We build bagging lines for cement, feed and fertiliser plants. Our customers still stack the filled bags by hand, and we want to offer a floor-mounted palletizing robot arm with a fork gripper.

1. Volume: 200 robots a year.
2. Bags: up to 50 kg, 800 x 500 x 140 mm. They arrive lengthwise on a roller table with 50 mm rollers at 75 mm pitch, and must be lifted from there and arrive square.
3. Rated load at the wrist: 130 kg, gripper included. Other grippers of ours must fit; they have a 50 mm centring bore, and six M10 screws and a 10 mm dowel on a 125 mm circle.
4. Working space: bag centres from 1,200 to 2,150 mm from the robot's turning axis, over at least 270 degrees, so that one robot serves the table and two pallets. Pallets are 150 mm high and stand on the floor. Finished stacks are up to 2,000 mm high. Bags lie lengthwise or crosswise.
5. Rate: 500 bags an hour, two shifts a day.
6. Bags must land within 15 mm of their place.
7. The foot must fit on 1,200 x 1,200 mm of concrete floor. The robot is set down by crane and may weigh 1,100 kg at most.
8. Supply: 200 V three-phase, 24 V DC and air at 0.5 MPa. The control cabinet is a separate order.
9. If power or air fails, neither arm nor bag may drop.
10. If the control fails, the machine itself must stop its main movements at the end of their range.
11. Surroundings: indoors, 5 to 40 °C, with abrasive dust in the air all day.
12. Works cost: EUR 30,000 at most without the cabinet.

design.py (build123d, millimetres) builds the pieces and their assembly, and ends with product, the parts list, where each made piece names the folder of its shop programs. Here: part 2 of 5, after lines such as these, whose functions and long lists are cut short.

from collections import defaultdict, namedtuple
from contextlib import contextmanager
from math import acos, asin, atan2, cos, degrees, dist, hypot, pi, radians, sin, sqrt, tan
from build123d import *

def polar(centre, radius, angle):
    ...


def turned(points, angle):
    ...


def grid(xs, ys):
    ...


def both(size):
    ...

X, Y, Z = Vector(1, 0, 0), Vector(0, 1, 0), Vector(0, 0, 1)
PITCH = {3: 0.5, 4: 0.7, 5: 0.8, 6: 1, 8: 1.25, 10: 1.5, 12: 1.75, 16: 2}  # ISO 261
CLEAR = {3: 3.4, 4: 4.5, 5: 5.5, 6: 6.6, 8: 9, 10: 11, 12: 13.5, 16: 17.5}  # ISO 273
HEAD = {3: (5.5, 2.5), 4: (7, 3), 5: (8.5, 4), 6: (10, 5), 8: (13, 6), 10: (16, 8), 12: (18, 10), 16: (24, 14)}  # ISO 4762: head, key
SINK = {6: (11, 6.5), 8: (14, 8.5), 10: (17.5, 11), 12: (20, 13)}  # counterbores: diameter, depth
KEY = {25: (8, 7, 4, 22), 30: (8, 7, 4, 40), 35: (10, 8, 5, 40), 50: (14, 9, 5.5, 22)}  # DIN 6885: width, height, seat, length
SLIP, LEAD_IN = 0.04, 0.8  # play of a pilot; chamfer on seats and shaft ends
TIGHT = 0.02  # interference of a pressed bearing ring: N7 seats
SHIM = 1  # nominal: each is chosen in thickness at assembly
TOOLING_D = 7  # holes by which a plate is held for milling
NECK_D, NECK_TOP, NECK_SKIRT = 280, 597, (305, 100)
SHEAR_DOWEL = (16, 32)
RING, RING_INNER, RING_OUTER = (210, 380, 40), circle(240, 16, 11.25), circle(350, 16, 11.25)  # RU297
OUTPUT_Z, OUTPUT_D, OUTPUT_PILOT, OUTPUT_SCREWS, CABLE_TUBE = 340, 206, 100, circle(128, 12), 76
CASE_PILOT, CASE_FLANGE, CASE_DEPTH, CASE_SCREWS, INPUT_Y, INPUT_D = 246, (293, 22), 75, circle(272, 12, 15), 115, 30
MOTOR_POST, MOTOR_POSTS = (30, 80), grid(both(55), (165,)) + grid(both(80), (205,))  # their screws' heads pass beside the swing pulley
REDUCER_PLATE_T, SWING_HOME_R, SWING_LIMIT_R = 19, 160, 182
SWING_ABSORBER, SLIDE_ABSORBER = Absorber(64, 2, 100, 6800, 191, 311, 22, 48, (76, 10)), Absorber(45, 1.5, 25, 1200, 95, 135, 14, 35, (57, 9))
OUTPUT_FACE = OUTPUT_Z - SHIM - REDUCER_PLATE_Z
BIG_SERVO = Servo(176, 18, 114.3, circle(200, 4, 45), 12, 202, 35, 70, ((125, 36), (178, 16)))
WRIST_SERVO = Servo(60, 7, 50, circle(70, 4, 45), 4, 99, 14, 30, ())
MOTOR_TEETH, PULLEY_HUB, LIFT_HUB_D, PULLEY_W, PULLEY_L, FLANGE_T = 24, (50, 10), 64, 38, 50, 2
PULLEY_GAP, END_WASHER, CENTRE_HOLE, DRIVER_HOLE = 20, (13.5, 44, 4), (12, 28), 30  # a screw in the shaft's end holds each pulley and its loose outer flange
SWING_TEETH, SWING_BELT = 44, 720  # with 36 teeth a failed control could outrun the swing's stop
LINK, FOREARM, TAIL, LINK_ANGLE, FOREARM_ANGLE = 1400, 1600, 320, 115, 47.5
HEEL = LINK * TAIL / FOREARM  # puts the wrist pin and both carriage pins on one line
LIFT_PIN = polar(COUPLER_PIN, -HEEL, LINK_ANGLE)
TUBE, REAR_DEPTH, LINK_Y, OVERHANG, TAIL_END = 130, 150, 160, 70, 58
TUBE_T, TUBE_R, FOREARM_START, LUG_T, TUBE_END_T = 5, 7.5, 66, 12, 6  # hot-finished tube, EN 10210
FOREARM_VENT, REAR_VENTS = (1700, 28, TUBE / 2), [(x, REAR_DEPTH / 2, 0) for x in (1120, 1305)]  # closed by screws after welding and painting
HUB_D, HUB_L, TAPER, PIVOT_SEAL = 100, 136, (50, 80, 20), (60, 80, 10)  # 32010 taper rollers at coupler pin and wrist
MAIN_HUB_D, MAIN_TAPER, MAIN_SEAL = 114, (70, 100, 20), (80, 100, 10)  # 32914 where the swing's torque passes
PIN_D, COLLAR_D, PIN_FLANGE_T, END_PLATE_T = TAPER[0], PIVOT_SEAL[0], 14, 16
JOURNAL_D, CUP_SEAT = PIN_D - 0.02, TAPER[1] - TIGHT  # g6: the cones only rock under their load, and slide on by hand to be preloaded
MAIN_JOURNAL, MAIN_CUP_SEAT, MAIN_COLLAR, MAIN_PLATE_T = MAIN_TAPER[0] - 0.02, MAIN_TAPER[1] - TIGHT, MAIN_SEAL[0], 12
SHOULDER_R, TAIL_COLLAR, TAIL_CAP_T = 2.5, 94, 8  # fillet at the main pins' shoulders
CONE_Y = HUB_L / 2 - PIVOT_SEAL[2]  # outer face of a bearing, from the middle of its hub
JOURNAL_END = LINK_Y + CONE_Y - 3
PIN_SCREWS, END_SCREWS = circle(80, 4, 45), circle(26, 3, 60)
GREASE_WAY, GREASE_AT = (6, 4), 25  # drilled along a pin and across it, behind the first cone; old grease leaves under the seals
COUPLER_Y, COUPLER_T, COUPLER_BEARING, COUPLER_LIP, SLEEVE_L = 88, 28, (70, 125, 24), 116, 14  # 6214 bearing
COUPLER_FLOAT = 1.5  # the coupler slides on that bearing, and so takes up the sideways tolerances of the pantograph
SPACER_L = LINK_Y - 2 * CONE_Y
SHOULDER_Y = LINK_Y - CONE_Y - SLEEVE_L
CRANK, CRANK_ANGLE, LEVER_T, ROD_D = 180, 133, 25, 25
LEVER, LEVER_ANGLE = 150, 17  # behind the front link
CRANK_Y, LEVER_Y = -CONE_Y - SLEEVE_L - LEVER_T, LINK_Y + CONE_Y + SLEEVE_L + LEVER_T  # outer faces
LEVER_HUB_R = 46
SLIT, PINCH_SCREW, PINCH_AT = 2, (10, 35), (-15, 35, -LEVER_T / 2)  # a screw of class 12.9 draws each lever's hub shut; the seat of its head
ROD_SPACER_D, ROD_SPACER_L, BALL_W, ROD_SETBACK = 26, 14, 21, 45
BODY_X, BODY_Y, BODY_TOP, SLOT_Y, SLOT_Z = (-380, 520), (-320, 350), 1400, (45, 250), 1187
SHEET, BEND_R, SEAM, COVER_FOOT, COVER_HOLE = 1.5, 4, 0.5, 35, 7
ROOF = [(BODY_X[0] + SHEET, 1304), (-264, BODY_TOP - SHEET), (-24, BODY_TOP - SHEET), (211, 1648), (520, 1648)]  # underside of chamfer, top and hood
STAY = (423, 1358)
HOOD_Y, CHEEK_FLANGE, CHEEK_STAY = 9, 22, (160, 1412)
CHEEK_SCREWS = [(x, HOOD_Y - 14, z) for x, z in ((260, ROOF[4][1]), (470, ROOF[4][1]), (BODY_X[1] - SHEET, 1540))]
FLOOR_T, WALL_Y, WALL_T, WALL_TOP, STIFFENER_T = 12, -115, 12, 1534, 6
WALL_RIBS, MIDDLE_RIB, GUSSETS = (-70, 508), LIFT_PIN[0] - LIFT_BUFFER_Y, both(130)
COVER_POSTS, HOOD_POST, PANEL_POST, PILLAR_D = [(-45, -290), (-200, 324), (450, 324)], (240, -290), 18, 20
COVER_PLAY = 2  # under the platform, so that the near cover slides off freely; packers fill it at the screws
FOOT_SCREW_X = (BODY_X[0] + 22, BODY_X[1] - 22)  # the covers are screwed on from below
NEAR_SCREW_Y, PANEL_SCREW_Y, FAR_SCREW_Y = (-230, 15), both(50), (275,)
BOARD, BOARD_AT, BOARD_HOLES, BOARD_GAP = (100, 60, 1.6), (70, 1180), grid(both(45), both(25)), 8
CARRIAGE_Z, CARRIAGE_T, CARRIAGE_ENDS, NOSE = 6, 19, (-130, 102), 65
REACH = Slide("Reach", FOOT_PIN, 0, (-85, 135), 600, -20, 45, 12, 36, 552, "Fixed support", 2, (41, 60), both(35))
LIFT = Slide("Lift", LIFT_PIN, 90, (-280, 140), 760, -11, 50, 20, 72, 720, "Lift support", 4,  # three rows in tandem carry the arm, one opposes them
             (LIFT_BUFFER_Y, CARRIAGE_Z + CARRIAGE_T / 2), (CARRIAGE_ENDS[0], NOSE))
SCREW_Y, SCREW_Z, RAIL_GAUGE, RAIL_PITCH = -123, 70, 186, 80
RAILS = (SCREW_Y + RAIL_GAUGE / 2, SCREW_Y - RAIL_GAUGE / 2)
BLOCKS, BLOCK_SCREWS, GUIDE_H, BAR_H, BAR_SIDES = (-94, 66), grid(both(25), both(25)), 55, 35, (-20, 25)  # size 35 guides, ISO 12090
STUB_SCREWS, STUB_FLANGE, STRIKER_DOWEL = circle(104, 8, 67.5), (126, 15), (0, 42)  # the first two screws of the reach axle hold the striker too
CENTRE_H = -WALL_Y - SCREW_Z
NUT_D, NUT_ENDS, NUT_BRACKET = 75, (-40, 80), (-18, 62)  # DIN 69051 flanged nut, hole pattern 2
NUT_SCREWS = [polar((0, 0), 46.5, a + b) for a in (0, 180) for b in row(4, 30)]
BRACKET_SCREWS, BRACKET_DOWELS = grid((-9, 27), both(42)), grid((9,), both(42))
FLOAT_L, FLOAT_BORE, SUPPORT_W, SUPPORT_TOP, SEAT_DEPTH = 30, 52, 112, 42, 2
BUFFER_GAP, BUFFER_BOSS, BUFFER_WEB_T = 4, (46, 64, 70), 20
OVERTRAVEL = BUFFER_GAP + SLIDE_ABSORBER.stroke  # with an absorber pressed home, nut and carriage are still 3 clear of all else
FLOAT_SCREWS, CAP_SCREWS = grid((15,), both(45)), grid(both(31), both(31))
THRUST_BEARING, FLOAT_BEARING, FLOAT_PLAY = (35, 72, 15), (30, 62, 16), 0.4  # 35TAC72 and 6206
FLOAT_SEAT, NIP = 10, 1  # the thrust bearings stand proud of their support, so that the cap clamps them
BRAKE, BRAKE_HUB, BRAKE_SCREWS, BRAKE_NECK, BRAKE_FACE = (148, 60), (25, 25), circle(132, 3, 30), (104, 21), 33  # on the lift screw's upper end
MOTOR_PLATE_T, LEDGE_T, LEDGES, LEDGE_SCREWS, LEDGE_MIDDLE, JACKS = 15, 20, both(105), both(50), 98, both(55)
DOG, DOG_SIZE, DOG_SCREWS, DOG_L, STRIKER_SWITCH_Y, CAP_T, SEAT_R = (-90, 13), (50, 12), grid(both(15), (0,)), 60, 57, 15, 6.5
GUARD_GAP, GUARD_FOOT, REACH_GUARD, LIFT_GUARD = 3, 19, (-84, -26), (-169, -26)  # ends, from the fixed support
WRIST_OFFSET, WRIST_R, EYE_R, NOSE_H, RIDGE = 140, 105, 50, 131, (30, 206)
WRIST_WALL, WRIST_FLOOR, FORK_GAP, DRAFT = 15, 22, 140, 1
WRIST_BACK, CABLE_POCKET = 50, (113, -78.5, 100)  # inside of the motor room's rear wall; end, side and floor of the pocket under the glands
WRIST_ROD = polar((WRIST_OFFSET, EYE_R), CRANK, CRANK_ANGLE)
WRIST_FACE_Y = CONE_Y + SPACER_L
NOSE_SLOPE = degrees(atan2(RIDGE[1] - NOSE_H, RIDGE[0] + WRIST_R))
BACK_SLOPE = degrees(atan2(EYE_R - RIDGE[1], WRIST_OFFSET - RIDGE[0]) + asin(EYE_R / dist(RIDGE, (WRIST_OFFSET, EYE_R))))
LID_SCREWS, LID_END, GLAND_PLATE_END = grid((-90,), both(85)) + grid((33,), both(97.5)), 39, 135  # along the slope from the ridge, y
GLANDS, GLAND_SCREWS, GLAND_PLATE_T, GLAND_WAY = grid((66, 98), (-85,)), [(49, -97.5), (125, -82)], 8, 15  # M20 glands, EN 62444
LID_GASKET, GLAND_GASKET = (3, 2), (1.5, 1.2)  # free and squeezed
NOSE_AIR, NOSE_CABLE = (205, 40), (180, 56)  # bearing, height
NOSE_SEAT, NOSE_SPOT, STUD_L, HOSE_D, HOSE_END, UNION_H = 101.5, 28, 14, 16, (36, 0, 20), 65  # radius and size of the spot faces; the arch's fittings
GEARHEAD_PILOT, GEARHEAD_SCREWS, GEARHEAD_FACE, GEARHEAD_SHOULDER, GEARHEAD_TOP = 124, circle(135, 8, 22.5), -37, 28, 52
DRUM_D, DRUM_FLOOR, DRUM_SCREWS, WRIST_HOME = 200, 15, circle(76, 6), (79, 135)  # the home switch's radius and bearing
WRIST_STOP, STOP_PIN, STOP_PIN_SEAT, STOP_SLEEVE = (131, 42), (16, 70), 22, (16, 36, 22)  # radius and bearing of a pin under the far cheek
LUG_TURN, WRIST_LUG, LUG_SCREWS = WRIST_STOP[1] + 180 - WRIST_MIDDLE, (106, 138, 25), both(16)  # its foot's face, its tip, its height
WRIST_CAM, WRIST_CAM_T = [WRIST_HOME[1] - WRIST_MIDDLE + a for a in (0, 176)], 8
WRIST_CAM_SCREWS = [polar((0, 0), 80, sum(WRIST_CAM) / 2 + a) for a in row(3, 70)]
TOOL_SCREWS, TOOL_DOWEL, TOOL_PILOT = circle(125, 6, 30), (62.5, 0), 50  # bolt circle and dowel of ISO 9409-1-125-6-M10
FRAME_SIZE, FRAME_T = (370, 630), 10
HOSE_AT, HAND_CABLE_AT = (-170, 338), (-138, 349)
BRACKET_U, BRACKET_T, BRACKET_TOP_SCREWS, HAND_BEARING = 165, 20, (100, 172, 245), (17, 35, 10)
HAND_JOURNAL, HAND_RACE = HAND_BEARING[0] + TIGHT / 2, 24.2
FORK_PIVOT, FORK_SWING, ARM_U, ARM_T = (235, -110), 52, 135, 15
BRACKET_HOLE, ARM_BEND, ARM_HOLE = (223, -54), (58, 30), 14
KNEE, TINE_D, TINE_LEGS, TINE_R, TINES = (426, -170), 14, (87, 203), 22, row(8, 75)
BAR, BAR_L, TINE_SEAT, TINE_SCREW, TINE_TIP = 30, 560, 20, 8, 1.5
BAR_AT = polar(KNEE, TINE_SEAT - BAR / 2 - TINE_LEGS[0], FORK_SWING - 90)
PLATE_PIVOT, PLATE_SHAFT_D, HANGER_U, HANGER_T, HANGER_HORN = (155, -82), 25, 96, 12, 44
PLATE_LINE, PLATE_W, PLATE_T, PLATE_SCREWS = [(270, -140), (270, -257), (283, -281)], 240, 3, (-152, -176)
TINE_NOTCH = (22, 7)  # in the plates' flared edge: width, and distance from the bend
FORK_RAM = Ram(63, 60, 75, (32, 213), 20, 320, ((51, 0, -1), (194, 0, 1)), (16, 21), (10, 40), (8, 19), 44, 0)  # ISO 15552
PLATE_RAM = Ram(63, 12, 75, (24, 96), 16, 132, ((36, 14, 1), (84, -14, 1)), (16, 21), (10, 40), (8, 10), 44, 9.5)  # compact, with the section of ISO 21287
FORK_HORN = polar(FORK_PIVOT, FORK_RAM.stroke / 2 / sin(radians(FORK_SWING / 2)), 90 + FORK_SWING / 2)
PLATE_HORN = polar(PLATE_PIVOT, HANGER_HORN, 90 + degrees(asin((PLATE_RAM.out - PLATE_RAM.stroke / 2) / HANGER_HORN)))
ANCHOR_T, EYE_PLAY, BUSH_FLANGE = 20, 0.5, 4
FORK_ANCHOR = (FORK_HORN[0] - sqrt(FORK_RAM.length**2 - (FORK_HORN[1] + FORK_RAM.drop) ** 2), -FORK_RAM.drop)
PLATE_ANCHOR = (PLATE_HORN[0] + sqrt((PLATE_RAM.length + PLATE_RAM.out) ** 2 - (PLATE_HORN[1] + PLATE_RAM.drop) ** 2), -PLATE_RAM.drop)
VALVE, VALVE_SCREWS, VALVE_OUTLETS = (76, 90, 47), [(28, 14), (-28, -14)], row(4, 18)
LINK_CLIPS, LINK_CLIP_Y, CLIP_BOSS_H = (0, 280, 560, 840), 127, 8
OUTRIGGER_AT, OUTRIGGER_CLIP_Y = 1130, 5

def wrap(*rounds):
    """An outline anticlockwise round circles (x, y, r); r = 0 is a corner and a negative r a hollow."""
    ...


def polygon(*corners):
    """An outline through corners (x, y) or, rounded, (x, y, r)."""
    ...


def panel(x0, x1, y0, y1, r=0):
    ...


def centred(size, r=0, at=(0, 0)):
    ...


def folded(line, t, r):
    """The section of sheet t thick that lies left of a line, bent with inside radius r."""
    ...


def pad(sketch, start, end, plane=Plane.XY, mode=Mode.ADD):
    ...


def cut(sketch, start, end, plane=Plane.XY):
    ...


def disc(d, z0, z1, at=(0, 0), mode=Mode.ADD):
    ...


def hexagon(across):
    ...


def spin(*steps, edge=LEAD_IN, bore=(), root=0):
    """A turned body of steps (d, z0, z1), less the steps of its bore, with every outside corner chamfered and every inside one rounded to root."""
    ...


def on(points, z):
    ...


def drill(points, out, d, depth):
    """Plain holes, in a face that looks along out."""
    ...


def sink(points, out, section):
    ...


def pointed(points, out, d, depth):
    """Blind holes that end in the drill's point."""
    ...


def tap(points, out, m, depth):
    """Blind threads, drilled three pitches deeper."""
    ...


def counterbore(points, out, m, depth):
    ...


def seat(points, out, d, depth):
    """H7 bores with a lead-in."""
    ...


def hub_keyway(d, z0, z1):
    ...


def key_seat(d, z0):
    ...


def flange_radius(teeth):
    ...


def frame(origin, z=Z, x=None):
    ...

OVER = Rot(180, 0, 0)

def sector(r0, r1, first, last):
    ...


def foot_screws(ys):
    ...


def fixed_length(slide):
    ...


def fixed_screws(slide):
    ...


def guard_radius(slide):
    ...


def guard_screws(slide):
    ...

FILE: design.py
# ---------------------------------------------------------------- slides
def carriage_plate(outline):
    """The stub axle stands on z = 0."""
    pad(outline, 0, CARRIAGE_T)
    seat([(0, 0, 0)], -Z, PIN_D, CARRIAGE_T)
    drill(on(STUB_SCREWS, 0), -Z, 12, CARRIAGE_T)
    counterbore([(x + a, y + b, 0) for x, y in grid(BLOCKS, RAILS) for a, b in BLOCK_SCREWS], -Z, 8, CARRIAGE_T)
    counterbore([(x, SCREW_Y + y, 0) for x, y in BRACKET_SCREWS], -Z, 10, CARRIAGE_T)
    drill([(x, SCREW_Y + y, 0) for x, y in BRACKET_DOWELS], -Z, 10, CARRIAGE_T)
    drill(on(grid(BLOCKS, (SCREW_Y,)), 0), -Z, TOOLING_D, CARRIAGE_T)


def make_carriage():
    """The reach's; its notch passes round the belt guard."""
    (x0, x1), y0, y1, notch = CARRIAGE_ENDS, RAILS[1] - 36, RAILS[0] + 36, guard_radius(REACH) + 4
    with BuildPart() as carriage:
        carriage_plate(wrap((x0 + 8, y0 + 8, 8), (x1 - 8, y0 + 8, 8), (x1 - 8, y1 - 8, 8), (0, 0, NOSE), (x0 + 8, y1 - 8, 8)))
        cut(panel(x0 - 8, x0 + 8, SCREW_Y - notch, SCREW_Y + notch, 3), 0, CARRIAGE_T)
        drill(on(STUB_SCREWS[:2], 0), -Z, CLEAR[12], CARRIAGE_T)
        drill([(*STRIKER_DOWEL, 0)], -Z, SHEAR_DOWEL[0], CARRIAGE_T)
    return carriage.part


def make_lift_carriage():
    """The two flanks of its nose meet the absorbers."""
    (x0, x1), y0, y1 = CARRIAGE_ENDS, RAILS[1] - 36, RAILS[0] + 36
    with BuildPart() as carriage:
        carriage_plate(polygon((x0, y0, 8), (x1, y0, 8), (x1, y1, 8), (NOSE, y1, 12), (NOSE, NOSE, 3), (x0, NOSE, 3)))
        counterbore([(DOG[0] + x, DOG[1], 0) for x, _ in DOG_SCREWS], -Z, 6, CARRIAGE_T)
    return carriage.part


def make_striker():
    """Stands on the back of the reach carriage, between its absorbers; a dowel takes their blow."""
    with BuildPart() as striker:
        pad(panel(*REACH.strikes, NOSE - 45, NOSE), 0, DOG_L)
        tap(on(STUB_SCREWS[:2], 0), -Z, 12, 26)
        drill([(*STRIKER_DOWEL, 0)], -Z, SHEAR_DOWEL[0], DOG_L)
    return striker.part


def make_nut_bracket():
    with BuildPart() as bracket:
        pad(panel(-57, 57, -CENTRE_H, SUPPORT_TOP), *NUT_BRACKET)
        seat([(0, 0, NUT_BRACKET[1])], Z, NUT_D, NUT_BRACKET[1] - NUT_BRACKET[0])
        tap(on(NUT_SCREWS, NUT_BRACKET[1]), Z, 10, 20)
        tap([(y, -CENTRE_H, x) for x, y in BRACKET_SCREWS], -Y, 10, 20)
        drill([(y, -CENTRE_H, x) for x, y in BRACKET_DOWELS], -Y, 10, 12)
    return bracket.part


def support_block(length, screws):
    pad(panel(*both(SUPPORT_W / 2), -SUPPORT_TOP, CENTRE_H + SEAT_DEPTH), 0, length)
    counterbore([(y, -SUPPORT_TOP, x) for x, y in screws], -Y, 10, SUPPORT_TOP + CENTRE_H + SEAT_DEPTH)


def fixed_support(slide):
    with BuildPart() as support:
        support_block(fixed_length(slide), fixed_screws(slide))
        drill([(0, 0, 0)], -Z, 62, fixed_length(slide))
        seat([(0, 0, 0)], -Z, THRUST_BEARING[1], slide.rows * THRUST_BEARING[2] - NIP)
        tap(on(CAP_SCREWS, 0), -Z, 8, 18)
    return support.part


def make_fixed_support():
    return fixed_support(REACH)


def make_lift_support():
    return fixed_support(LIFT)


def make_floating_support():
    with BuildPart() as support:
        support_block(FLOAT_L, FLOAT_SCREWS)
        drill([(0, 0, FLOAT_L)], Z, FLOAT_BORE, FLOAT_L)
        seat([(0, 0, FLOAT_L)], Z, FLOAT_BEARING[1], FLOAT_L - FLOAT_SEAT + FLOAT_PLAY)
        tap(on(CAP_SCREWS, FLOAT_L), Z, 8, 18)
    return support.part


def make_bearing_cap():
    with BuildPart() as cap:
        pad(centred((84, 84), 8), 0, CAP_T)
        drill([(0, 0, CAP_T)], Z, 60, CAP_T)
        drill(on(CAP_SCREWS, CAP_T), Z, CLEAR[8], CAP_T)
    return cap.part


def make_brake_flange():
    """Centres in the floating support's bore, and carries the brake that holds the lift screw itself."""
    with BuildPart() as flange:
        spin((FLOAT_BEARING[1] - SLIP, -3, 0), (BRAKE_NECK[0], 0, BRAKE_NECK[1]), (BRAKE[0], BRAKE_NECK[1], BRAKE_FACE), bore=[(52, -3, BRAKE_FACE)])
        counterbore(on(CAP_SCREWS, BRAKE_FACE), Z, 8, BRAKE_FACE)
        drill(on(BRAKE_SCREWS, BRAKE_FACE), Z, 6, BRAKE_FACE - BRAKE_NECK[1])
    return flange.part


def make_motor_plate():
    t = MOTOR_PLATE_T
    with BuildPart() as plate:
        pad(centred((238, BIG_SERVO.flange), 8), 0, t)
        seat([(0, 0, 0)], -Z, BIG_SERVO.pilot, t)
        drill(on(BIG_SERVO.holes, t), Z, BIG_SERVO.screw, t)
        drill(on(grid(both(80), (0,)), t), Z, TOOLING_D, t)
        for x, y in grid(LEDGES, LEDGE_SCREWS):
            cut(wrap((x, y - 4, 5.5), (x, y + 4, 5.5)), 0, t)
    return plate.part


def pulley_flange(teeth):
    """Goes on after the belt, which so slides on and off both pulleys slack."""
    bore, _, t = END_WASHER
    with BuildPart() as flange:
        disc(2 * flange_radius(teeth), 0, t)
        drill([(0, 0, t)], Z, bore, t)
    return flange.part


def make_small_pulley_flange():
    return pulley_flange(MOTOR_TEETH)


def make_pulley_flange():
    return pulley_flange(REACH.teeth)


def make_swing_pulley_flange():
    return pulley_flange(SWING_TEETH)


def make_large_pulley_flange():
    return pulley_flange(LIFT.teeth)


def belt_guard(slide, start, end):
    """A hat over the screw's pulley; its feet lie on the wall at z = 0."""
    r = guard_radius(slide)
    side = [(r + GUARD_FOOT, SHEET), (r, SHEET), (r, CENTRE_H + r)]
    pad(folded(side + [(-y, z) for y, z in side[::-1]], SHEET, SHEET), start, end, Plane.YZ)
    drill(on(guard_screws(slide), SHEET), Z, CLEAR[5], SHEET)


def make_reach_guard():
    with BuildPart() as guard:
        belt_guard(REACH, *REACH_GUARD)
    return guard.part


def make_lift_guard():
    with BuildPart() as guard:
        belt_guard(LIFT, LIFT_GUARD[0], LIFT_GUARD[1] - SHEET)
    return guard.part


def make_guard_top():
    r, notch = guard_radius(LIFT), LIFT_HUB_D / 2 + GUARD_GAP
    with BuildPart() as top:
        pad(panel(-r, r, SHEET, CENTRE_H + r, 2 * SHEET), -SHEET, 0)
        cut(wrap((0, -notch, notch), (0, CENTRE_H, notch)), -SHEET, 0)
    return top.part


def make_switch_dog():
    with BuildPart() as dog:
        pad(centred(DOG_SIZE), 0, DOG_L)
        tap(on(DOG_SCREWS, 0), -Z, 6, 14)
    return dog.part


# ---------------------------------------------------------------- arm
def stub_axle(*steps):
    """Stands on a carriage; z is the product's y"""
    d, t = STUB_FLANGE
    with BuildPart() as axle:
        spin((d, -CARRIAGE_Z, t - CARRIAGE_Z), (MAIN_COLLAR, t - CARRIAGE_Z, steps[0][1]), *steps, root=SHOULDER_R)
        spin((PIN_D - SLIP, -CARRIAGE_Z - 10, 0))
        drill(on(STUB_SCREWS, -CARRIAGE_Z), -Z, CLEAR[12], t)
    return axle.part


def shaft_end(end, keyed=True, sleeved=0, d=MAIN_TAPER[0]):
    """Threads for an end plate, the way for its grease and, along x, the seat of a lever's key; end has z out of the shaft."""
    face, outlet = Plane(end), GREASE_AT + (LEVER_T + SLEEVE_L if keyed else sleeved)
    tap([face.from_local_coords(point) for point in END_SCREWS], face.z_dir, 8, 18)
    pointed([face.origin], face.z_dir, GREASE_WAY[0], outlet + 1)
    drill([face.from_local_coords((d / 2, 0, 2 - outlet))], face.x_dir, GREASE_WAY[1], d / 2)
    if keyed:
        width, _, deep, length = KEY[PIN_D]
        cut(wrap((-length, 0, width / 2), (width, 0, width / 2)), PIN_D / 2 - deep, PIN_D, Plane(face.origin, face.z_dir, face.x_dir))


def make_reach_axle():
    shoulder = COUPLER_Y - COUPLER_BEARING[2] - SLEEVE_L
    with BuildPart() as axle:
        add(stub_axle((MAIN_JOURNAL, shoulder, JOURNAL_END), (JOURNAL_D, JOURNAL_END, LEVER_Y - 3)))
        shaft_end(Pos(0, 0, LEVER_Y - 3) * Rot(0, 0, -LEVER_ANGLE))
    return axle.part


def make_lift_axle():
    with BuildPart() as axle:
        add(stub_axle((MAIN_JOURNAL, SHOULDER_Y, JOURNAL_END)))
        shaft_end(Pos(0, 0, JOURNAL_END), keyed=False)
    return axle.part


def flanged_pin(shoulder, end, sleeved=0):
    with BuildPart() as pin:
        spin((HUB_D, -PIN_FLANGE_T, 0), (COLLAR_D - SLIP, 0, shoulder), (JOURNAL_D, shoulder, end))
        counterbore(on(PIN_SCREWS, -PIN_FLANGE_T), -Z, 8, PIN_FLANGE_T)
        pointed([(0, 0, -PIN_FLANGE_T)], -Z, 6, 8)  # the centre that it is ground on
        shaft_end(Pos(0, 0, end), False, sleeved, PIN_D)
    return pin.part


def make_coupler_pin():
    return flanged_pin(LINK_Y - CONE_Y - COUPLER_Y + COUPLER_T, JOURNAL_END - COUPLER_Y + COUPLER_T)


def make_tail_pin():
    """Pressed into the forearm up to its collar, and held there by a cap; z is the product's y."""
    end = 1 - HUB_L / 2
    with BuildPart() as pin:
        spin((MAIN_COLLAR + TIGHT, end, HUB_L / 2), (TAIL_COLLAR, HUB_L / 2, SHOULDER_Y), (MAIN_JOURNAL, SHOULDER_Y, JOURNAL_END), root=SHOULDER_R)
        tap([(0, 0, end)], -Z, 10, 25)
        shaft_end(Pos(0, 0, JOURNAL_END), keyed=False)
    return pin.part


def make_tail_cap():
    with BuildPart() as cap:
        disc(HUB_D, 0, TAIL_CAP_T)
        drill([(0, 0, 0)], -Z, CLEAR[10], TAIL_CAP_T)
    return cap.part


def make_wrist_pin():
    return flanged_pin(SPACER_L, 2 * WRIST_FACE_Y - 3, SPACER_L)


def make_elbow_shaft():
    """Turns freely in link and forearm, and joins the two levelling levers; z is the product's y."""
    with BuildPart() as shaft:
        spin((JOURNAL_D, CRANK_Y + 3, 3 - CONE_Y), (MAIN_JOURNAL, 3 - CONE_Y, JOURNAL_END), (JOURNAL_D, JOURNAL_END, LEVER_Y - 3), root=SHOULDER_R)
        shaft_end(Pos(0, 0, LEVER_Y - 3))
        shaft_end(Pos(0, 0, CRANK_Y + 3) * Rot(0, 0, LEVER_ANGLE - CRANK_ANGLE) * OVER)
    return shaft.part


def preload_plate(pin, collar, t):
    """Preloads a pair of taper rollers; a seal runs on its rim, and their grease nipple stands in its middle."""
    with BuildPart() as plate:
        spin((pin - 0.1, -2, 0), (collar - SLIP, 0, t))
        counterbore(on(END_SCREWS, t), Z, 8, t + 2)
        drill([(0, 0, t)], Z, 6, t + 2)
    return plate.part


def make_end_plate():
    return preload_plate(PIN_D, COLLAR_D, END_PLATE_T)


def make_main_end_plate():
    return preload_plate(MAIN_TAPER[0], MAIN_COLLAR, MAIN_PLATE_T)


def make_preload_shim():
    """The end plate is screwed down hard on it; its thickness sets the rollers' preload"""
    with BuildPart() as shim:
        disc(PIN_D - 2, 0, SHIM)
        drill(on([(0, 0), *END_SCREWS], SHIM), Z, CLEAR[8], SHIM)
    return shim.part


def sleeve(d, bore, length):
    with BuildPart() as ring:
        spin((d, 0, length), edge=0.5, bore=[(bore, 0, length)])
    return ring.part


def make_seal_sleeve():
    return sleeve(MAIN_COLLAR - SLIP, PIN_D + 0.1, SLEEVE_L)


def fillet_relief(point, out, bore):
    sink([point], out, [(bore / 2 + SHOULDER_R, 0), (bore / 2, -SHOULDER_R), (0, -SHOULDER_R)])


def make_shoulder_sleeve():
    """Bridges a pin's fillet, and gives the bearing a square face and the seal its track"""
    with BuildPart() as ring:
        add(sleeve(MAIN_COLLAR - SLIP, MAIN_TAPER[0] + 0.1, SLEEVE_L))
        fillet_relief((0, 0, 0), -Z, MAIN_TAPER[0] + 0.1)
    return ring.part


def make_elbow_sleeve():
    return sleeve(MAIN_COLLAR - SLIP, MAIN_TAPER[0] + 0.1, SPACER_L)


def make_long_sleeve():
    return sleeve(COLLAR_D - SLIP, PIN_D + 0.1, SPACER_L)


def make_rod_spacer():
    return sleeve(ROD_SPACER_D, 16.2, ROD_SPACER_L)


def bearing_hub(d, cup, waist):
    """Ground in line after welding, for two taper rollers and two seals"""
    end, shoulder = HUB_L / 2, CONE_Y - TAPER[2]
    with BuildPart() as hub:
        spin((d, -end, end), bore=[(cup, -end, -shoulder), (waist, -shoulder, shoulder), (cup, shoulder, end)])
    return hub.part


def make_hub():
    return bearing_hub(HUB_D, CUP_SEAT, 72)


def make_main_hub():
    return bearing_hub(MAIN_HUB_D, MAIN_CUP_SEAT, 94)


def make_tail_boss():
    with BuildPart() as tail_boss:
        spin((HUB_D, *both(HUB_L / 2)), bore=[(MAIN_COLLAR, *both(HUB_L / 2))])
        fillet_relief((0, 0, -HUB_L / 2), -Z, MAIN_COLLAR)
    return tail_boss.part


def box_tube(depth, start, end, hubs):
    pad(centred((depth, TUBE), TUBE_R), start, end, Plane.YZ)
    cut(centred((depth - 2 * TUBE_T, TUBE - 2 * TUBE_T), TUBE_R - TUBE_T), start, end, Plane.YZ)
    for x, d in hubs.items():
        drill([(x, 0, TUBE / 2)], Z, d + 0.2, TUBE)


def make_front_link():
    with BuildPart() as link:
        box_tube(TUBE, -OVERHANG, LINK + OVERHANG, {0: MAIN_HUB_D, LINK: MAIN_HUB_D})
    return link.part


def make_rear_link():
    with BuildPart() as link:
        box_tube(REAR_DEPTH, -OVERHANG, HEEL + LINK + OVERHANG, {0: MAIN_HUB_D, HEEL: HUB_D, HEEL + LINK: MAIN_HUB_D})
        drill(REAR_VENTS, Y, 6, TUBE_T)
    return link.part


def make_forearm():
    with BuildPart() as forearm:
        box_tube(TUBE, FOREARM_START, FOREARM + TAIL + TAIL_END, {FOREARM: MAIN_HUB_D, FOREARM + TAIL: HUB_D})
        drill([FOREARM_VENT], Z, 6, TUBE_T)
    return forearm.part


def make_forearm_end():
    with BuildPart() as plate:
        pad(centred((TUBE, TUBE), TUBE_R), 0, TUBE_END_T)
        drill([(0, 0, TUBE_END_T)], Z, 6, TUBE_END_T)  # vent for welding
    return plate.part


def make_forearm_lug():
    x = FOREARM_START - TUBE_END_T
    with BuildPart() as lug:
        pad(wrap((0, 0, 59), (x, -60, 0), (x, 60, 0)), 0, LUG_T)
        drill([(0, 0, LUG_T)], Z, HUB_D + 0.2, LUG_T)
    return lug.part


def make_coupler():
    with BuildPart() as coupler:
        pad(wrap((0, 0, 74), (TAIL, 0, 52)), 0, COUPLER_T)
        drill([(0, 0, 0)], -Z, COUPLER_LIP, COUPLER_T)
        seat([(0, 0, 0)], -Z, COUPLER_BEARING[1], COUPLER_BEARING[2] + COUPLER_FLOAT)
        seat([(TAIL, 0, COUPLER_T)], Z, COLLAR_D, COUPLER_T)
        tap([(TAIL + x, y, COUPLER_T) for x, y in PIN_SCREWS], Z, 8, 18)
    return coupler.part


def lever_blank(length):
    with BuildPart() as blank:
        pad(wrap((0, 0, LEVER_HUB_R), (length, 0, 19)), -LEVER_T, 0)
    return blank.part


def lever(length):
    """Its key sets the angle, and its slit hub clamps the shaft without play."""
    with BuildPart() as arm:
        add(lever_blank(length))
        seat([(0, 0, -LEVER_T)], -Z, PIN_D, LEVER_T)
        hub_keyway(PIN_D, -LEVER_T, 0)
        drill([(length, 0, 0)], Z, 16, LEVER_T)
        m, shank = PINCH_SCREW
        drill([PINCH_AT], X, SINK[m][0], LEVER_HUB_R)
        drill([PINCH_AT], -X, CLEAR[m], -PINCH_AT[0])
        tap([PINCH_AT], -X, m, shank + 2 * PITCH[m])
        cut(panel(*both(SLIT / 2), 0, LEVER_HUB_R), -LEVER_T, 0)
    return arm.part


def make_elbow_crank():
    return lever(CRANK)


def make_levelling_lever():
    return lever(LEVER)


def levelling_rod(centres):
    length = centres - 2 * ROD_SETBACK
    with BuildPart() as rod:
        disc(ROD_D, 0, length)
        disc(16 - PITCH[16], 0, length, mode=Mode.SUBTRACT)
        drill([(0, 0, 0)], -Z, 16, 30)
        drill([(0, 0, length)], Z, 16, 30)
    return rod.part


def make_upper_rod():
    return levelling_rod(FOREARM)


def make_lower_rod():
    return levelling_rod(LINK)


def make_cable_outrigger():
    """Leads the arm's cable from the front link toward the near side of the elbow."""
    with BuildPart() as strip:
        pad(wrap((0, OUTRIGGER_CLIP_Y, 12), (0, LINK_Y, 12)), 0, CLIP_BOSS_H)
        drill([(0, OUTRIGGER_CLIP_Y, CLIP_BOSS_H)], Z, 6, CLIP_BOSS_H)
    return strip.part


def make_clip_boss():
    with BuildPart() as seat_boss:
        disc(18, 0, CLIP_BOSS_H)
        drill([(0, 0, CLIP_BOSS_H)], Z, 6, CLIP_BOSS_H)
    return seat_boss.part


# ---------------------------------------------------------------- wrist
def on_lid(along, y):
    """A place on the housing's top: along its slope from the ridge, negative toward the nose."""
    return Pos(RIDGE[0], y, RIDGE[1]) * Rot(0, -(NOSE_SLOPE if along < 0 else BACK_SLOPE), 0) * Pos(along, 0)


def on_nose(bearing, height):
    """A spot face on the housing's round wall, with z out of the metal and x up."""
    return Rot(0, 0, bearing) * frame((NOSE_SEAT, 0, height), X, Z)


def wrist_casting(stock=0):
    """The housing as cast, with that much stock under its floor. A rear wall closes the motor's room against the forearm's fork."""
    slope, back, top = tan(radians(DRAFT)), WRIST_OFFSET + EYE_R + 30, RIDGE[1] + 10
    inside, (end, side, floor) = WRIST_R - WRIST_WALL, CABLE_POCKET
    nose = lambda r, x: wrap((0, 0, r), (x - 6, 6 - r, 6), (x - 6, r - 6, 6))
    eye = [(WRIST_OFFSET + EYE_R + 2, -3, 0), (WRIST_OFFSET, EYE_R, EYE_R)]
    with BuildPart() as room:
        extrude(Plane.XY.offset(WRIST_FLOOR) * nose(inside, WRIST_BACK), amount=top, dir=Z, taper=-DRAFT)
        extrude(centred((38, 60), 10, (WRIST_ROD[0], -102)), amount=top + 30, dir=Z, taper=DRAFT, mode=Mode.SUBTRACT)
        inner = room.edges().filter_by_position(Axis.X, -10, 40).filter_by_position(Axis.Z, WRIST_FLOOR + 1, RIDGE[1]).filter_by_position(Axis.Y, -WRIST_R, 1 - inside)
        fillet(room.edges().group_by(Axis.Z)[0] + inner, 4)
        cheek = -inside - (floor - WRIST_FLOOR) * slope
        pocket = polygon((40, cheek, 4), (end, cheek, 4), (end, side, 4), (62, side, 15), (40, -55, 4))
        with BuildPart():
            well = extrude(Plane.XY.offset(floor) * pocket, amount=top - floor, dir=Z, taper=-DRAFT)
            fillet(well.edges().group_by(Axis.Z)[0], 3)
    with BuildPart() as fork:
        gap = panel(WRIST_BACK + WRIST_WALL + stock * slope, back, *both(FORK_GAP / 2 - stock * slope), 4)
        extrude(Plane.XY.offset(-stock) * gap, amount=top, dir=Z, taper=-DRAFT)
        cut(polygon((WRIST_BACK, -10), (78, -10), (77, WRIST_FLOOR, 10), (WRIST_BACK, 80)), *both(WRIST_R), Plane.XZ)
    with BuildPart() as casting:
        extrude(Plane.XY.offset(-stock) * nose(WRIST_R + stock * slope, back), amount=top, dir=Z, taper=DRAFT)
        front = polar(RIDGE, -170, NOSE_SLOPE)
        crown = polar(RIDGE, BEND_R / cos(radians(NOSE_SLOPE - BACK_SLOPE) / 2), (NOSE_SLOPE + BACK_SLOPE) / 2 - 90)
        pad(wrap((front[0], -3, 0), *eye, (*crown, BEND_R), (*front, 0)), *both(2 * WRIST_R), Plane.XZ, Mode.INTERSECT)
        add([room.part, fork.part], mode=Mode.SUBTRACT)
    return casting.part


def make_wrist_housing():
    with BuildPart() as housing:
        add(wrist_casting())
        seat([(0, 0, 0)], -Z, GEARHEAD_PILOT, GEARHEAD_SHOULDER + 1)
        tap(on(GEARHEAD_SCREWS, 0), -Z, 6, WRIST_FLOOR)
        drill([(*polar((0, 0), *WRIST_HOME), 0)], -Z, 8, WRIST_FLOOR)
        drill([(WRIST_OFFSET, WRIST_FACE_Y + 10, EYE_R)], Y, HUB_D + 12, 10)
        seat([(WRIST_OFFSET, WRIST_FACE_Y, EYE_R)], Y, COLLAR_D, 3 * WRIST_R)
        tap([(WRIST_OFFSET + x, WRIST_FACE_Y, EYE_R + z) for x, z in PIN_SCREWS], Y, 8, 18)
        drill([(WRIST_ROD[0], CRANK_Y - 10, WRIST_ROD[1])], -Y, ROD_SPACER_D + 1, 10)
        drill([(WRIST_ROD[0], CRANK_Y, WRIST_ROD[1])], -Y, 16, 40)
        for spots, depth in ((LID_SCREWS, 10), (GLAND_SCREWS, 12)):
            for screw in (Plane(on_lid(*spot)) for spot in spots):
                tap([screw.origin], screw.z_dir, 4, depth)
        for port, m in ((Plane(on_nose(*NOSE_AIR)), 20), (Plane(on_nose(*NOSE_CABLE)), 16)):
            drill([port.origin], -port.z_dir, NOSE_SPOT, 5)
            drill([port.origin], port.z_dir, m, WRIST_WALL)
        drill([(*polar((0, 0), *WRIST_STOP), 0)], -Z, STOP_PIN[0], STOP_PIN_SEAT)
    return housing.part

def lid_sheet(t, above, end=LID_END):
    """A sheet over the motor's room, so far above the housing's rim."""
    nose, half, slopes = (RIDGE[0] + WRIST_R - 2) / cos(radians(NOSE_SLOPE)), WRIST_R - 2, (NOSE_SLOPE, BACK_SLOPE)
    first, last = (polar(polar(RIDGE, along, angle), above, angle + 90) for along, angle in zip((-nose - 0.5, end), slopes))
    ridge = polar(RIDGE, above / cos(radians(NOSE_SLOPE - BACK_SLOPE) / 2), sum(slopes) / 2 + 90)
    with BuildSketch() as corners:
        add(panel(-nose - 1, half - nose, *both(half + 1)))
        with Locations((half - nose, 0)):
            Circle(half, mode=Mode.SUBTRACT)
    with BuildPart() as sheet:
        pad(folded([first, ridge, last], t, BEND_R + above), *both(half), Plane.XZ)
        cut(corners.sketch, -1, above + t + 1, Plane(on_lid(-1, 0) * Pos(1, 0)))
        for hole in (Plane(on_lid(*spot)) for spot in LID_SCREWS):
            drill([hole.origin], -hole.z_dir, CLEAR[4], above + t)
    return sheet.part


def make_wrist_lid():
    return lid_sheet(SHEET, LID_GASKET[1])


def make_lid_gasket():
    """Closed-cell foam, squeezed by a third; its end presses on the gland plate and closes that seam"""
    with BuildSketch() as window:
        with Locations((-49, 0)):
            Circle(WRIST_R - WRIST_WALL - 4)
        add(panel(-45, WRIST_R, *both(WRIST_R)), mode=Mode.SUBTRACT)
        fillet(window.vertices(), 8)
    with BuildPart() as gasket:
        add(lid_sheet(LID_GASKET[0], 0, LID_END + SEAM + 0.3))
        cut(window.sketch, -1, LID_GASKET[0] + 1, Plane(on_lid(-1, 0) * Pos(1, 0)))
    return gasket.part


def gland_sheet(t, hole):
    with BuildPart() as plate:
        pad(panel(LID_END + SEAM, GLAND_PLATE_END, 2 - WRIST_R, -TUBE / 2 - 3, 1), 0, t)
        drill(on(GLANDS, 0), -Z, hole, t)
        drill(on(GLAND_SCREWS, 0), -Z, CLEAR[4], t)
    return plate.part


def make_gland_plate():
    """Stays on the housing with the arm's cables, so that they are threaded and plugged while the lid is off."""
    return gland_sheet(GLAND_PLATE_T, 20)


def make_gland_gasket():
    return gland_sheet(GLAND_GASKET[0], GLAND_WAY)


def make_tool_flange():
    """A drum that shrouds the gearhead; the hand bolts to z = 0."""
    rim = DRUM_FLOOR - GEARHEAD_FACE - 6
    with BuildPart() as drum:
        spin((TOOL_PILOT - SLIP, -6, 0), (DRUM_D, 0, rim), bore=[(32, -6, DRUM_FLOOR), (DRUM_D - 12, DRUM_FLOOR, rim)])
        counterbore(on(DRUM_SCREWS, 0), -Z, 8, DRUM_FLOOR)
        drill(on(TOOL_SCREWS + [TOOL_DOWEL], 0), -Z, 10, DRUM_FLOOR)
        counterbore(on(WRIST_CAM_SCREWS, 0), -Z, 6, DRUM_FLOOR)
        tap(on(turned(grid((DRUM_D / 2,), LUG_SCREWS), LUG_TURN), DRUM_FLOOR / 2), polar((0, 0), 1, LUG_TURN), 8, 22)
    return drum.part


def make_wrist_lug():
    """Saddles the drum, and meets the stop pin's sleeve 3.5 degrees past either end of the range."""
    face, tip, height = WRIST_LUG
    side = [(90, 25), (face, 25, 2), (face, 8), (tip, 8, 3)]
    with BuildPart() as lug:
        pad(polygon(*[(x, -y, *r) for x, y, *r in side], *side[::-1]), 1, 1 + height)
        disc(DRUM_D, 0, 2 * height, mode=Mode.SUBTRACT)
        drill([(face, y, DRUM_FLOOR / 2) for y in LUG_SCREWS], X, CLEAR[8], 12)
    return lug.part


def make_wrist_cam():
    """Covers the home switch all the way on one side of the range's middle, so the controller knows which way to search"""
    with BuildPart() as cam:
        pad(sector(73, 87, *WRIST_CAM), 0, WRIST_CAM_T)
        drill(on(WRIST_CAM_SCREWS, 0), -Z, 6, WRIST_CAM_T)
    return cam.part


# ---------------------------------------------------------------- hand
def frame_screws():
    """Where one half of the hand hangs on the frame: the brackets' screws, the fork anchor's and the plate anchor's."""
    anchors = ((FORK_RAM, ARM_U + ANCHOR_T / 2, FORK_ANCHOR[0]), (PLATE_RAM, -HANGER_U - ANCHOR_T / 2, PLATE_ANCHOR[0]))
    return grid(both(BRACKET_U + BRACKET_T / 2), BRACKET_TOP_SCREWS), *[[(u, v + a) for a in both(ram.foot[1])] for ram, u, v in anchors]


def make_hand_frame():
    u, v = FRAME_SIZE[0] / 2 + 2, FRAME_SIZE[1] / 2 + 4
    with BuildPart() as plate:
        pad(polygon((-u, -v, 8), (u, -v, 8), (u, v, 8), (-100, v, 8), (-128, v + 48, 8), (-u, v + 48, 12)), 0, FRAME_T)
        seat([(0, 0, FRAME_T)], Z, TOOL_PILOT, FRAME_T)
        for side in both(1):
            cut(centred((130, 170), 25, (0, side * 195)), 0, FRAME_T)
            for points, m in zip(frame_screws(), (8, FORK_RAM.foot[0], PLATE_RAM.foot[0])):
                drill([(side * a, side * b, FRAME_T) for a, b in points], Z, CLEAR[m], FRAME_T)
        for points, d in ((TOOL_SCREWS, CLEAR[10]), ([TOOL_DOWEL], 10), (VALVE_SCREWS, 5), ([HOSE_AT, HAND_CABLE_AT], 20)):
            drill(on(points, FRAME_T), Z, d, FRAME_T)
    return plate.part


def make_right_bracket():
    """Carries one end of a fork and of a side plate's shaft; the bearings go in at z = 0."""
    with BuildPart() as bracket:
        pad(wrap((80, 0, 0), (86, -46, 6), (104, -66, -14), (*PLATE_PIVOT, 29), (192, -121, -10), (*FORK_PIVOT, 29), (265, 0, 0)), 0, BRACKET_T)
        drill(on([PLATE_PIVOT, FORK_PIVOT], 0), -Z, 30, BRACKET_T)
        drill([(*BRACKET_HOLE, 0)], -Z, 10, BRACKET_T)
        seat(on([PLATE_PIVOT, FORK_PIVOT], 0), -Z, HAND_BEARING[1] - TIGHT, HAND_BEARING[2])
        tap([(v, 0, BRACKET_T / 2) for v in BRACKET_TOP_SCREWS], Y, 8, 18)
    return bracket.part


def make_left_bracket():
    with BuildPart() as bracket:
        add(make_right_bracket())
        mirror(about=Plane.XY, mode=Mode.REPLACE)
    return bracket.part


def make_fork_arm():
    local = lambda point: (point[0] - FORK_PIVOT[0], point[1] - FORK_PIVOT[1])
    end, horn = polar(local(BAR_AT), -BAR / 2, FORK_SWING - 90), local(FORK_HORN)
    with BuildPart() as arm:
        pad(wrap((0, 0, 22), *[(*polar(end, r, FORK_SWING), 0) for r in both(BAR / 2)], (*ARM_BEND, 24), (*horn, 15)), 0, ARM_T)
        drill([(*ARM_BEND, ARM_T)], Z, ARM_HOLE, ARM_T)
        drill([(0, 0, ARM_T)], Z, 16, ARM_T)
        drill([(*horn, ARM_T)], Z, FORK_RAM.screw[0], ARM_T)
        tap([(*end, ARM_T / 2)], polar((0, 0), 1, FORK_SWING - 90), 8, 18)
    return arm.part


def make_trunnion():
    shoulder = BRACKET_U - ARM_U
    with BuildPart() as trunnion:
        spin((16.04, 1, ARM_T), (22, ARM_T, shoulder), (HAND_JOURNAL, shoulder, shoulder + BRACKET_T), edge=0.5)
    return trunnion.part


def make_tine_bar():
    with BuildPart() as bar:
        Box(BAR_L, BAR, BAR)
        drill([(u, 0, BAR / 2) for u in TINES], Z, TINE_D + 0.1, TINE_SEAT)
        drill([(u, -BAR / 2, BAR / 2 - TINE_SEAT + TINE_SCREW) for u in TINES], -Y, CLEAR[6], BAR / 2)
        drill([(u, 0, BAR / 2) for u in both(ARM_U + ARM_T / 2)], Z, CLEAR[8], BAR)
    return bar.part


def make_tine():
    """Cold-drawn rod; a cross screw holds it in its seat and keeps it from turning."""
    with BuildPart() as tine:
        with BuildLine() as path:
            FilletPolyline((0, 0, 0), (0, 0, TINE_LEGS[0]), (0, TINE_LEGS[1], TINE_LEGS[0]), radius=TINE_R)
        with BuildSketch():
            Circle(TINE_D / 2)
        sweep(path=path.line)
        chamfer([tine.edges().sort_by(Axis.Y)[-1], tine.edges().sort_by(Axis.Z)[0]], TINE_TIP)
        drill([(0, -TINE_D / 2, TINE_SCREW)], -Y, 6, TINE_D)
    return tine.part


def make_plate_shaft():
    end, pin = BRACKET_U + BRACKET_T, HANGER_U + HANGER_T / 2
    with BuildPart() as shaft:
        spin((HAND_JOURNAL, -end, -BRACKET_U), (22, -BRACKET_U, 5 - BRACKET_U), (PLATE_SHAFT_D - SLIP, *both(BRACKET_U - 5)),
             (22, BRACKET_U - 5, BRACKET_U), (HAND_JOURNAL, BRACKET_U, end), edge=0.5)
        drill([(-PLATE_SHAFT_D / 2, 0, z) for z in both(pin)], -X, 6, PLATE_SHAFT_D)
    return shaft.part


def make_hanger():
    """Pinned to the shaft; holds a side plate on its leg and takes the cylinder on its horn."""
    horn, leg = (PLATE_HORN[0] - PLATE_PIVOT[0], PLATE_HORN[1] - PLATE_PIVOT[1]), PLATE_LINE[0][0] - PLATE_PIVOT[0]
    with BuildPart() as hanger:
        pad(wrap((0, 0, 22), (leg - 8, -56, -8), (leg, -106, 0), (leg + 14, -100, 6), (leg + 4, -40, 16), (35, 9, -10), (*horn, 15)), 0, HANGER_T)
        drill([(0, 0, HANGER_T)], Z, PLATE_SHAFT_D, HANGER_T)
        drill([(*horn, HANGER_T)], Z, PLATE_RAM.screw[0], HANGER_T)
        sink([(-22, 0, HANGER_T / 2)], -X, [(3, 0), (3, -44), (0, -45.8)])
        drill([(leg, z - PLATE_PIVOT[1], HANGER_T / 2) for z in PLATE_SCREWS], -X, 5, 20)
    return hanger.part


def make_side_plate():
    (_, bend, edge), (width, start) = PLATE_LINE, TINE_NOTCH
    down = Vector(edge) - Vector(bend)
    with BuildPart() as plate:
        pad(folded(PLATE_LINE[::-1], PLATE_T, BEND_R), *both(PLATE_W / 2))
        drill([(PLATE_LINE[0][0], z, u) for z, u in grid(PLATE_SCREWS, both(HANGER_U + HANGER_T / 2))], X, CLEAR[5], PLATE_T)
        for u in TINES[2:-2]:
            cut(centred((40, width), 3, (start + 20, u)), *both(2 * PLATE_T), Plane(bend, down, down.cross(Z)))
    return plate.part


def cylinder_anchor(ram):
    m, offset = ram.foot
    with BuildPart() as anchor:
        pad(wrap((offset + m + 1, 0, 0), (-offset - m - 1, 0, 0), *[(v, -ram.drop - 6, m + 1) for v in both(offset)]), 0, ANCHOR_T)
        drill([(0, -ram.drop, ANCHOR_T)], Z, ram.screw[0], ANCHOR_T)
        tap([(v, 0, ANCHOR_T / 2) for v in both(offset)], Y, m, 18)
    return anchor.part


def make_fork_anchor():
    return cylinder_anchor(FORK_RAM)


def make_plate_anchor():
    return cylinder_anchor(PLATE_RAM)


def make_fork_bush():
    """Screwed hard against a horn or an anchor; a cylinder's eye turns on it"""
    d, length = FORK_RAM.eye[0], FORK_RAM.eye[1] + EYE_PLAY
    with BuildPart() as bush:
        spin((d - SLIP, 0, length), (d + 6, length, length + BUSH_FLANGE), edge=0.2)
        drill([(0, 0, 0)], -Z, FORK_RAM.screw[0] + 0.2, length + BUSH_FLANGE)
    return bush.part


# ---------------------------------------------------------------- covers
COVER_HEM = NECK_TOP + BEND_R  # where the walls end and their feet turn in under the platform


def cover_feet(y0, y1, play=0):
    low = NECK_TOP - play - SHEET
    for line in ([(BODY_X[0], COVER_HEM), (BODY_X[0], low), (BODY_X[0] + COVER_FOOT, low)], [(BODY_X[1] - COVER_FOOT, low), (BODY_X[1], low), (BODY_X[1], COVER_HEM)]):
        pad(folded(line, SHEET, BEND_R), -y1, -y0, Plane.XZ)


def under_roof(*corners):
    """The side view of a cover's walls, which end square beside the front bend."""
    (x0, z0), (x1, z1), x = ROOF[0], ROOF[1], BODY_X[0] + 8
    return polygon((BODY_X[0], 0), (BODY_X[1], 0), *corners[::-1], (*ROOF[1], BEND_R), (x, z0 + (z1 - z0) * (x - x0) / (x1 - x0)), (x, z0), (BODY_X[0], z0))


def make_near_cover():
    edge = SLOT_Y[0] - SEAM
    with BuildPart() as cover:
        pad(folded([(BODY_X[0], edge), *grid(BODY_X, BODY_Y[:1]), (BODY_X[1], edge)], SHEET, BEND_R), COVER_HEM, ROOF[4][1])
        pad(under_roof((*ROOF[2], BEND_R + SHEET), (*ROOF[3], BEND_R), ROOF[4]), *both(400), Plane.XZ, Mode.INTERSECT)
        cut(panel(0, 600, HOOD_Y, 100), BODY_TOP, ROOF[4][1])
        cover_feet(BODY_Y[0] + 60, edge, COVER_PLAY)
        drill(on(foot_screws(NEAR_SCREW_Y), NECK_TOP - COVER_PLAY), Z, COVER_HOLE, SHEET)
        drill([(STAY[0], BODY_Y[0], STAY[1])], -Y, COVER_HOLE, SHEET)
        drill(CHEEK_SCREWS[2:], -X, COVER_HOLE, SHEET)
    return cover.part


def make_hood():
    with BuildPart() as hood:
        pad(folded(ROOF, SHEET, BEND_R), SEAM - SLOT_Y[0], -BODY_Y[0], Plane.XZ)
        cut(panel(-130, 600, HOOD_Y, 100, 10), ROOF[0][1], 1700)
        drill(on(COVER_POSTS[:1], BODY_TOP), Z, COVER_HOLE, SHEET)
        drill([*CHEEK_SCREWS[:2], (*HOOD_POST, ROOF[4][1])], -Z, COVER_HOLE, SHEET)
    return hood.part


def make_hood_cheek():
    """Closes the hood toward the links, with a notch for the lift axle and its upper buffer"""
    back, top, highest = BODY_X[1] - SHEET, ROOF[4][1], LIFT_PIN[1] + LIFT.travel[1]
    with BuildPart() as cheek:
        pad(polygon((ROOF[2][0] + 2, ROOF[2][1]), (back - 9, ROOF[2][1]), (back - 9, top - 9), (ROOF[3][0] - 6, top - 9)), -HOOD_Y, SHEET - HOOD_Y, Plane.XZ)
        pad(folded([(HOOD_Y, top - 9), (HOOD_Y, top), (HOOD_Y - CHEEK_FLANGE, top)], SHEET, BEND_R), 230, 495, Plane.YZ)
        pad(folded([(back, HOOD_Y - CHEEK_FLANGE), (back, HOOD_Y), (back - 9, HOOD_Y)], SHEET, BEND_R), CHEEK_SCREWS[2][2] - 22, CHEEK_SCREWS[2][2] + 22)
        for x, z, r in ((LIFT_PIN[0], highest + OVERTRAVEL, STUB_FLANGE[0] / 2 + 8), (MIDDLE_RIB, highest + NOSE + SLIDE_ABSORBER.length, BUFFER_BOSS[1] / 2)):
            cut(wrap((x, SLOT_Z, r), (x, z, r)), -HOOD_Y, SHEET - HOOD_Y, Plane.XZ)
        for screw, out in zip([*CHEEK_SCREWS, (CHEEK_STAY[0], HOOD_Y, CHEEK_STAY[1])], (Z, Z, X, Y)):
            drill([screw], out, COVER_HOLE, SHEET)
    return cheek.part


def make_foot_packer():
    """Slides in over the loosened screws of a foot of the near cover"""
    with BuildPart() as packer:
        pad(panel(-12, 24, NEAR_SCREW_Y[0] - 20, NEAR_SCREW_Y[1] + 20, 3), -COVER_PLAY, 0)
        for y in NEAR_SCREW_Y:
            cut(wrap((-20, y, COVER_HOLE / 2), (0, y, COVER_HOLE / 2)), -COVER_PLAY, 0)
    return packer.part


def make_far_cover():
    edge = SLOT_Y[1] + SEAM
    with BuildPart() as cover:
        pad(folded([(BODY_X[1], edge), *grid(BODY_X[::-1], BODY_Y[1:]), (BODY_X[0], edge)], SHEET, BEND_R), COVER_HEM, ROOF[1][1])
        pad(under_roof((BODY_X[1], ROOF[1][1])), *both(400), Plane.XZ, Mode.INTERSECT)
        cover_feet(edge, BODY_Y[1] - 55)
        drill(on(foot_screws(FAR_SCREW_Y), NECK_TOP), Z, COVER_HOLE, SHEET)
    return cover.part


def make_far_top():
    with BuildPart() as top:
        pad(folded([*ROOF[:2], (BODY_X[1], ROOF[1][1])], SHEET, BEND_R), -BODY_Y[1], -SLOT_Y[1] - SEAM, Plane.XZ)
        cut(panel(-310, 335, 200, 300, 5), ROOF[0][1], BODY_TOP)  # the lower rod's way, down the front slope for an overrun
        drill(on(COVER_POSTS[1:], BODY_TOP), Z, COVER_HOLE, SHEET)
    return top.part


def make_slot_panel():
    """Fills the slot between the covers, in front and behind; z = 0 is the platform's underside."""
    half = (SLOT_Y[1] - SLOT_Y[0]) / 2 - SEAM
    flat, top = half - SHEET - BEND_R, SLOT_Z - NECK_TOP
    with BuildPart() as filler:
        pad(folded([(20, half), (0, half), (0, -half), (20, -half)], SHEET, BEND_R), FLOOR_T + 2, top - 9)
        pad(folded([(PANEL_POST + 9, top), (0, top), (0, top - 9)], SHEET, BEND_R), *both(flat - SHEET), Plane.XZ)
        drill([(PANEL_POST, 0, top)], Z, COVER_HOLE, SHEET)
        pad(folded([(0, FLOOR_T + 2), (0, -SHEET), (COVER_FOOT, -SHEET)], SHEET, BEND_R), *both(flat - SHEET), Plane.XZ)
        drill([(FOOT_SCREW_X[0] - BODY_X[0], y, 0) for y in PANEL_SCREW_Y], Z, COVER_HOLE, SHEET)
        cut(wrap((PANEL_POST, 0, PILLAR_D / 2), (2 * COVER_FOOT, 0, PILLAR_D / 2)), -SHEET, 0)  # round the post's screw
    return filler.part


def make_junction_board():
    with BuildPart() as board:
        pad(centred(BOARD), 0, BOARD[2])
        drill(on(BOARD_HOLES, BOARD[2]), Z, 4.3, BOARD[2])
    return board.part


# ---------------------------------------------------------------- bought parts
def make_screw(m, length):
    with BuildPart() as screw:
        spin((m, -length, 0), (HEAD[m][0], 0, m), edge=0)
        cut(hexagon(HEAD[m][1]), m / 2, m)
    return screw.part


def make_button_screw(m, length):
    d = {4: 7.6, 5: 9.5, 6: 10.5, 8: 14, 10: 17.5}[m]
    with BuildPart() as screw:
        revolve(Plane.XZ * polygon((0, -length), (m / 2, -length), (m / 2, 0), (d / 2, 0), (d / 2, 0.15 * m), (0.4 * m, 0.55 * m), (0, 0.55 * m)), Axis.Z)
        cut(hexagon(0.6 * m), 0.2 * m, m)
    return screw.part


def make_earth_screw():
    with BuildPart() as screw:
        with Locations((0, 0, 1.5)):
            add(make_screw(6, 8))
        disc(12, 0, 1.5)
    return screw.part


def make_set_screw(m, length):
    with BuildPart() as screw:
        disc(m, -length, 0)
        cut(hexagon(m / 2), -m / 2, 0)
    return screw.part


def make_nut(m, across, height):
    with BuildPart() as nut:
        pad(hexagon(across), 0, height)
        disc(m, 0, height, mode=Mode.SUBTRACT)
    return nut.part


def make_ring(bore, d, width):
    with BuildPart() as ring:
        spin((d, 0, width), edge=0, bore=[(bore, 0, width)])
    return ring.part


def make_key(shaft):
    """Lies in its seat, on a shaft along z."""
    width, height, deep, length = KEY[shaft]
    with BuildPart() as key:
        pad(panel(shaft / 2 - deep, shaft / 2 - deep + height, *both(width / 2)), 0, length)
    return key.part


def ball_track(bore, d, width, play):
    """The balls are drawn as a rib on the inner ring, which runs in a groove of the outer."""
    race, start, end = bore + 0.4 * (d - bore) + 2 * play, 0.3 * width - play, 0.7 * width + play
    return (race, 0, start), (race + 0.3 * (d - bore), start, end), (race, end, width)


def make_inner_ring(bore, d, width):
    with BuildPart() as ring:
        spin(*ball_track(bore, d, width, 0), edge=0, bore=[(bore, 0, width)])
    return ring.part


def make_outer_ring(bore, d, width):
    with BuildPart() as ring:
        spin((d, 0, width), edge=0, bore=ball_track(bore, d, width, 0.05))
    return ring.part


def make_taper_cone(size):
    r, w = size[0] / 2, size[2]
    with BuildPart() as cone:
        revolve(Plane.XZ * polygon((r, 0), (r + 8, 0), (r + 12, 15.5), (r + 8, w), (r, w)), Axis.Z)
    return cone.part


def make_taper_cup(size):
    r, outside = size[0] / 2, size[1] / 2
    with BuildPart() as cup:
        revolve(Plane.XZ * polygon((r + 8.05, 0), (outside, 0), (outside, 15.5), (r + 12.05, 15.5)), Axis.Z)
    return cup.part


def make_lip_seal(bore, d, width):
    r, outside = bore / 2, d / 2
    with BuildPart() as seal:
        revolve(Plane.XZ * polygon((r, 2), (r + 2, 2), (r + 3, width - 2), (outside - 2, width - 2), (outside - 2, 0), (outside, 0), (outside, width), (r + 1, width), (r, 4)), Axis.Z)
    return seal.part


def make_slewing_inner():
    with BuildPart() as ring:
        add(make_ring(RING[0], 296.9, RING[2]))
        counterbore(on(RING_INNER, 0), -Z, 12, RING[2])
    return ring.part


def make_slewing_outer():
    with BuildPart() as ring:
        add(make_ring(297.1, *RING[1:]))
        counterbore(on(RING_OUTER, 0), -Z, 12, RING[2])
    return ring.part


def make_swing_reducer_case():
    """z = 0 is the face of its flange."""
    d, t = CASE_FLANGE
    with BuildPart() as case:
        spin((240, -CASE_DEPTH, -t), (d, -t, 0), (CASE_PILOT - SLIP, 0, REDUCER_PLATE_T),
             bore=[(CABLE_TUBE + 8, -CASE_DEPTH, -25), (OUTPUT_D + 0.2, -25, REDUCER_PLATE_T)])
        disc(56, -CASE_DEPTH, -t, (0, INPUT_Y))
        drill([(0, INPUT_Y, -CASE_DEPTH)], -Z, 36.1, 50)
        drill(on(CASE_SCREWS, 0), Z, CLEAR[12], t)
    return case.part


def make_swing_reducer_output():
    low, top = -CASE_DEPTH - 3, OUTPUT_FACE + 7
    with BuildPart() as output:
        spin((CABLE_TUBE + 6, low, -24.9), (OUTPUT_D, -24.9, OUTPUT_FACE), (OUTPUT_PILOT - SLIP, OUTPUT_FACE, top), bore=[(CABLE_TUBE, low, top)])
        drill(on(OUTPUT_SCREWS, OUTPUT_FACE), Z, 12, 25)
    return output.part


def make_tube_bush():
    """Rounds an end of the reducer's cable tube."""
    r = CABLE_TUBE / 2
    with BuildPart() as bush:
        revolve(Plane.XZ * polygon((r - 3, -20), (r + TIGHT, -20), (r + TIGHT, 0), (r + 6, 0), (r + 6, 8), (r - 3, 8, 7)), Axis.Z)
    return bush.part


def make_swing_reducer_input():
    """z = 0 lies level with the motor's flange."""
    end = PULLEY_GAP + PULLEY_L - NIP
    with BuildPart() as shaft:
        spin((36, CASE_DEPTH - MOTOR_POST[1] - 49.9, PULLEY_GAP), (INPUT_D, PULLEY_GAP, end), edge=0.5)
        key_seat(INPUT_D, PULLEY_GAP + 5)
        drill([(0, 0, end)], Z, *CENTRE_HOLE)
    return shaft.part


def make_gearhead_case():
    with BuildPart() as case:
        spin((122, -26, -20), (145, -20, 0), (GEARHEAD_PILOT - SLIP, 0, GEARHEAD_SHOULDER), (90, GEARHEAD_SHOULDER, GEARHEAD_TOP),
             bore=[(100.2, -26, 10), (30.2, 10, GEARHEAD_TOP - 4), (WRIST_SERVO.pilot, GEARHEAD_TOP - 4, GEARHEAD_TOP)])
        drill(on(GEARHEAD_SCREWS, 0), Z, CLEAR[6], 20)
        drill(on(WRIST_SERVO.holes, GEARHEAD_TOP), Z, WRIST_SERVO.screw, 12)
    return case.part
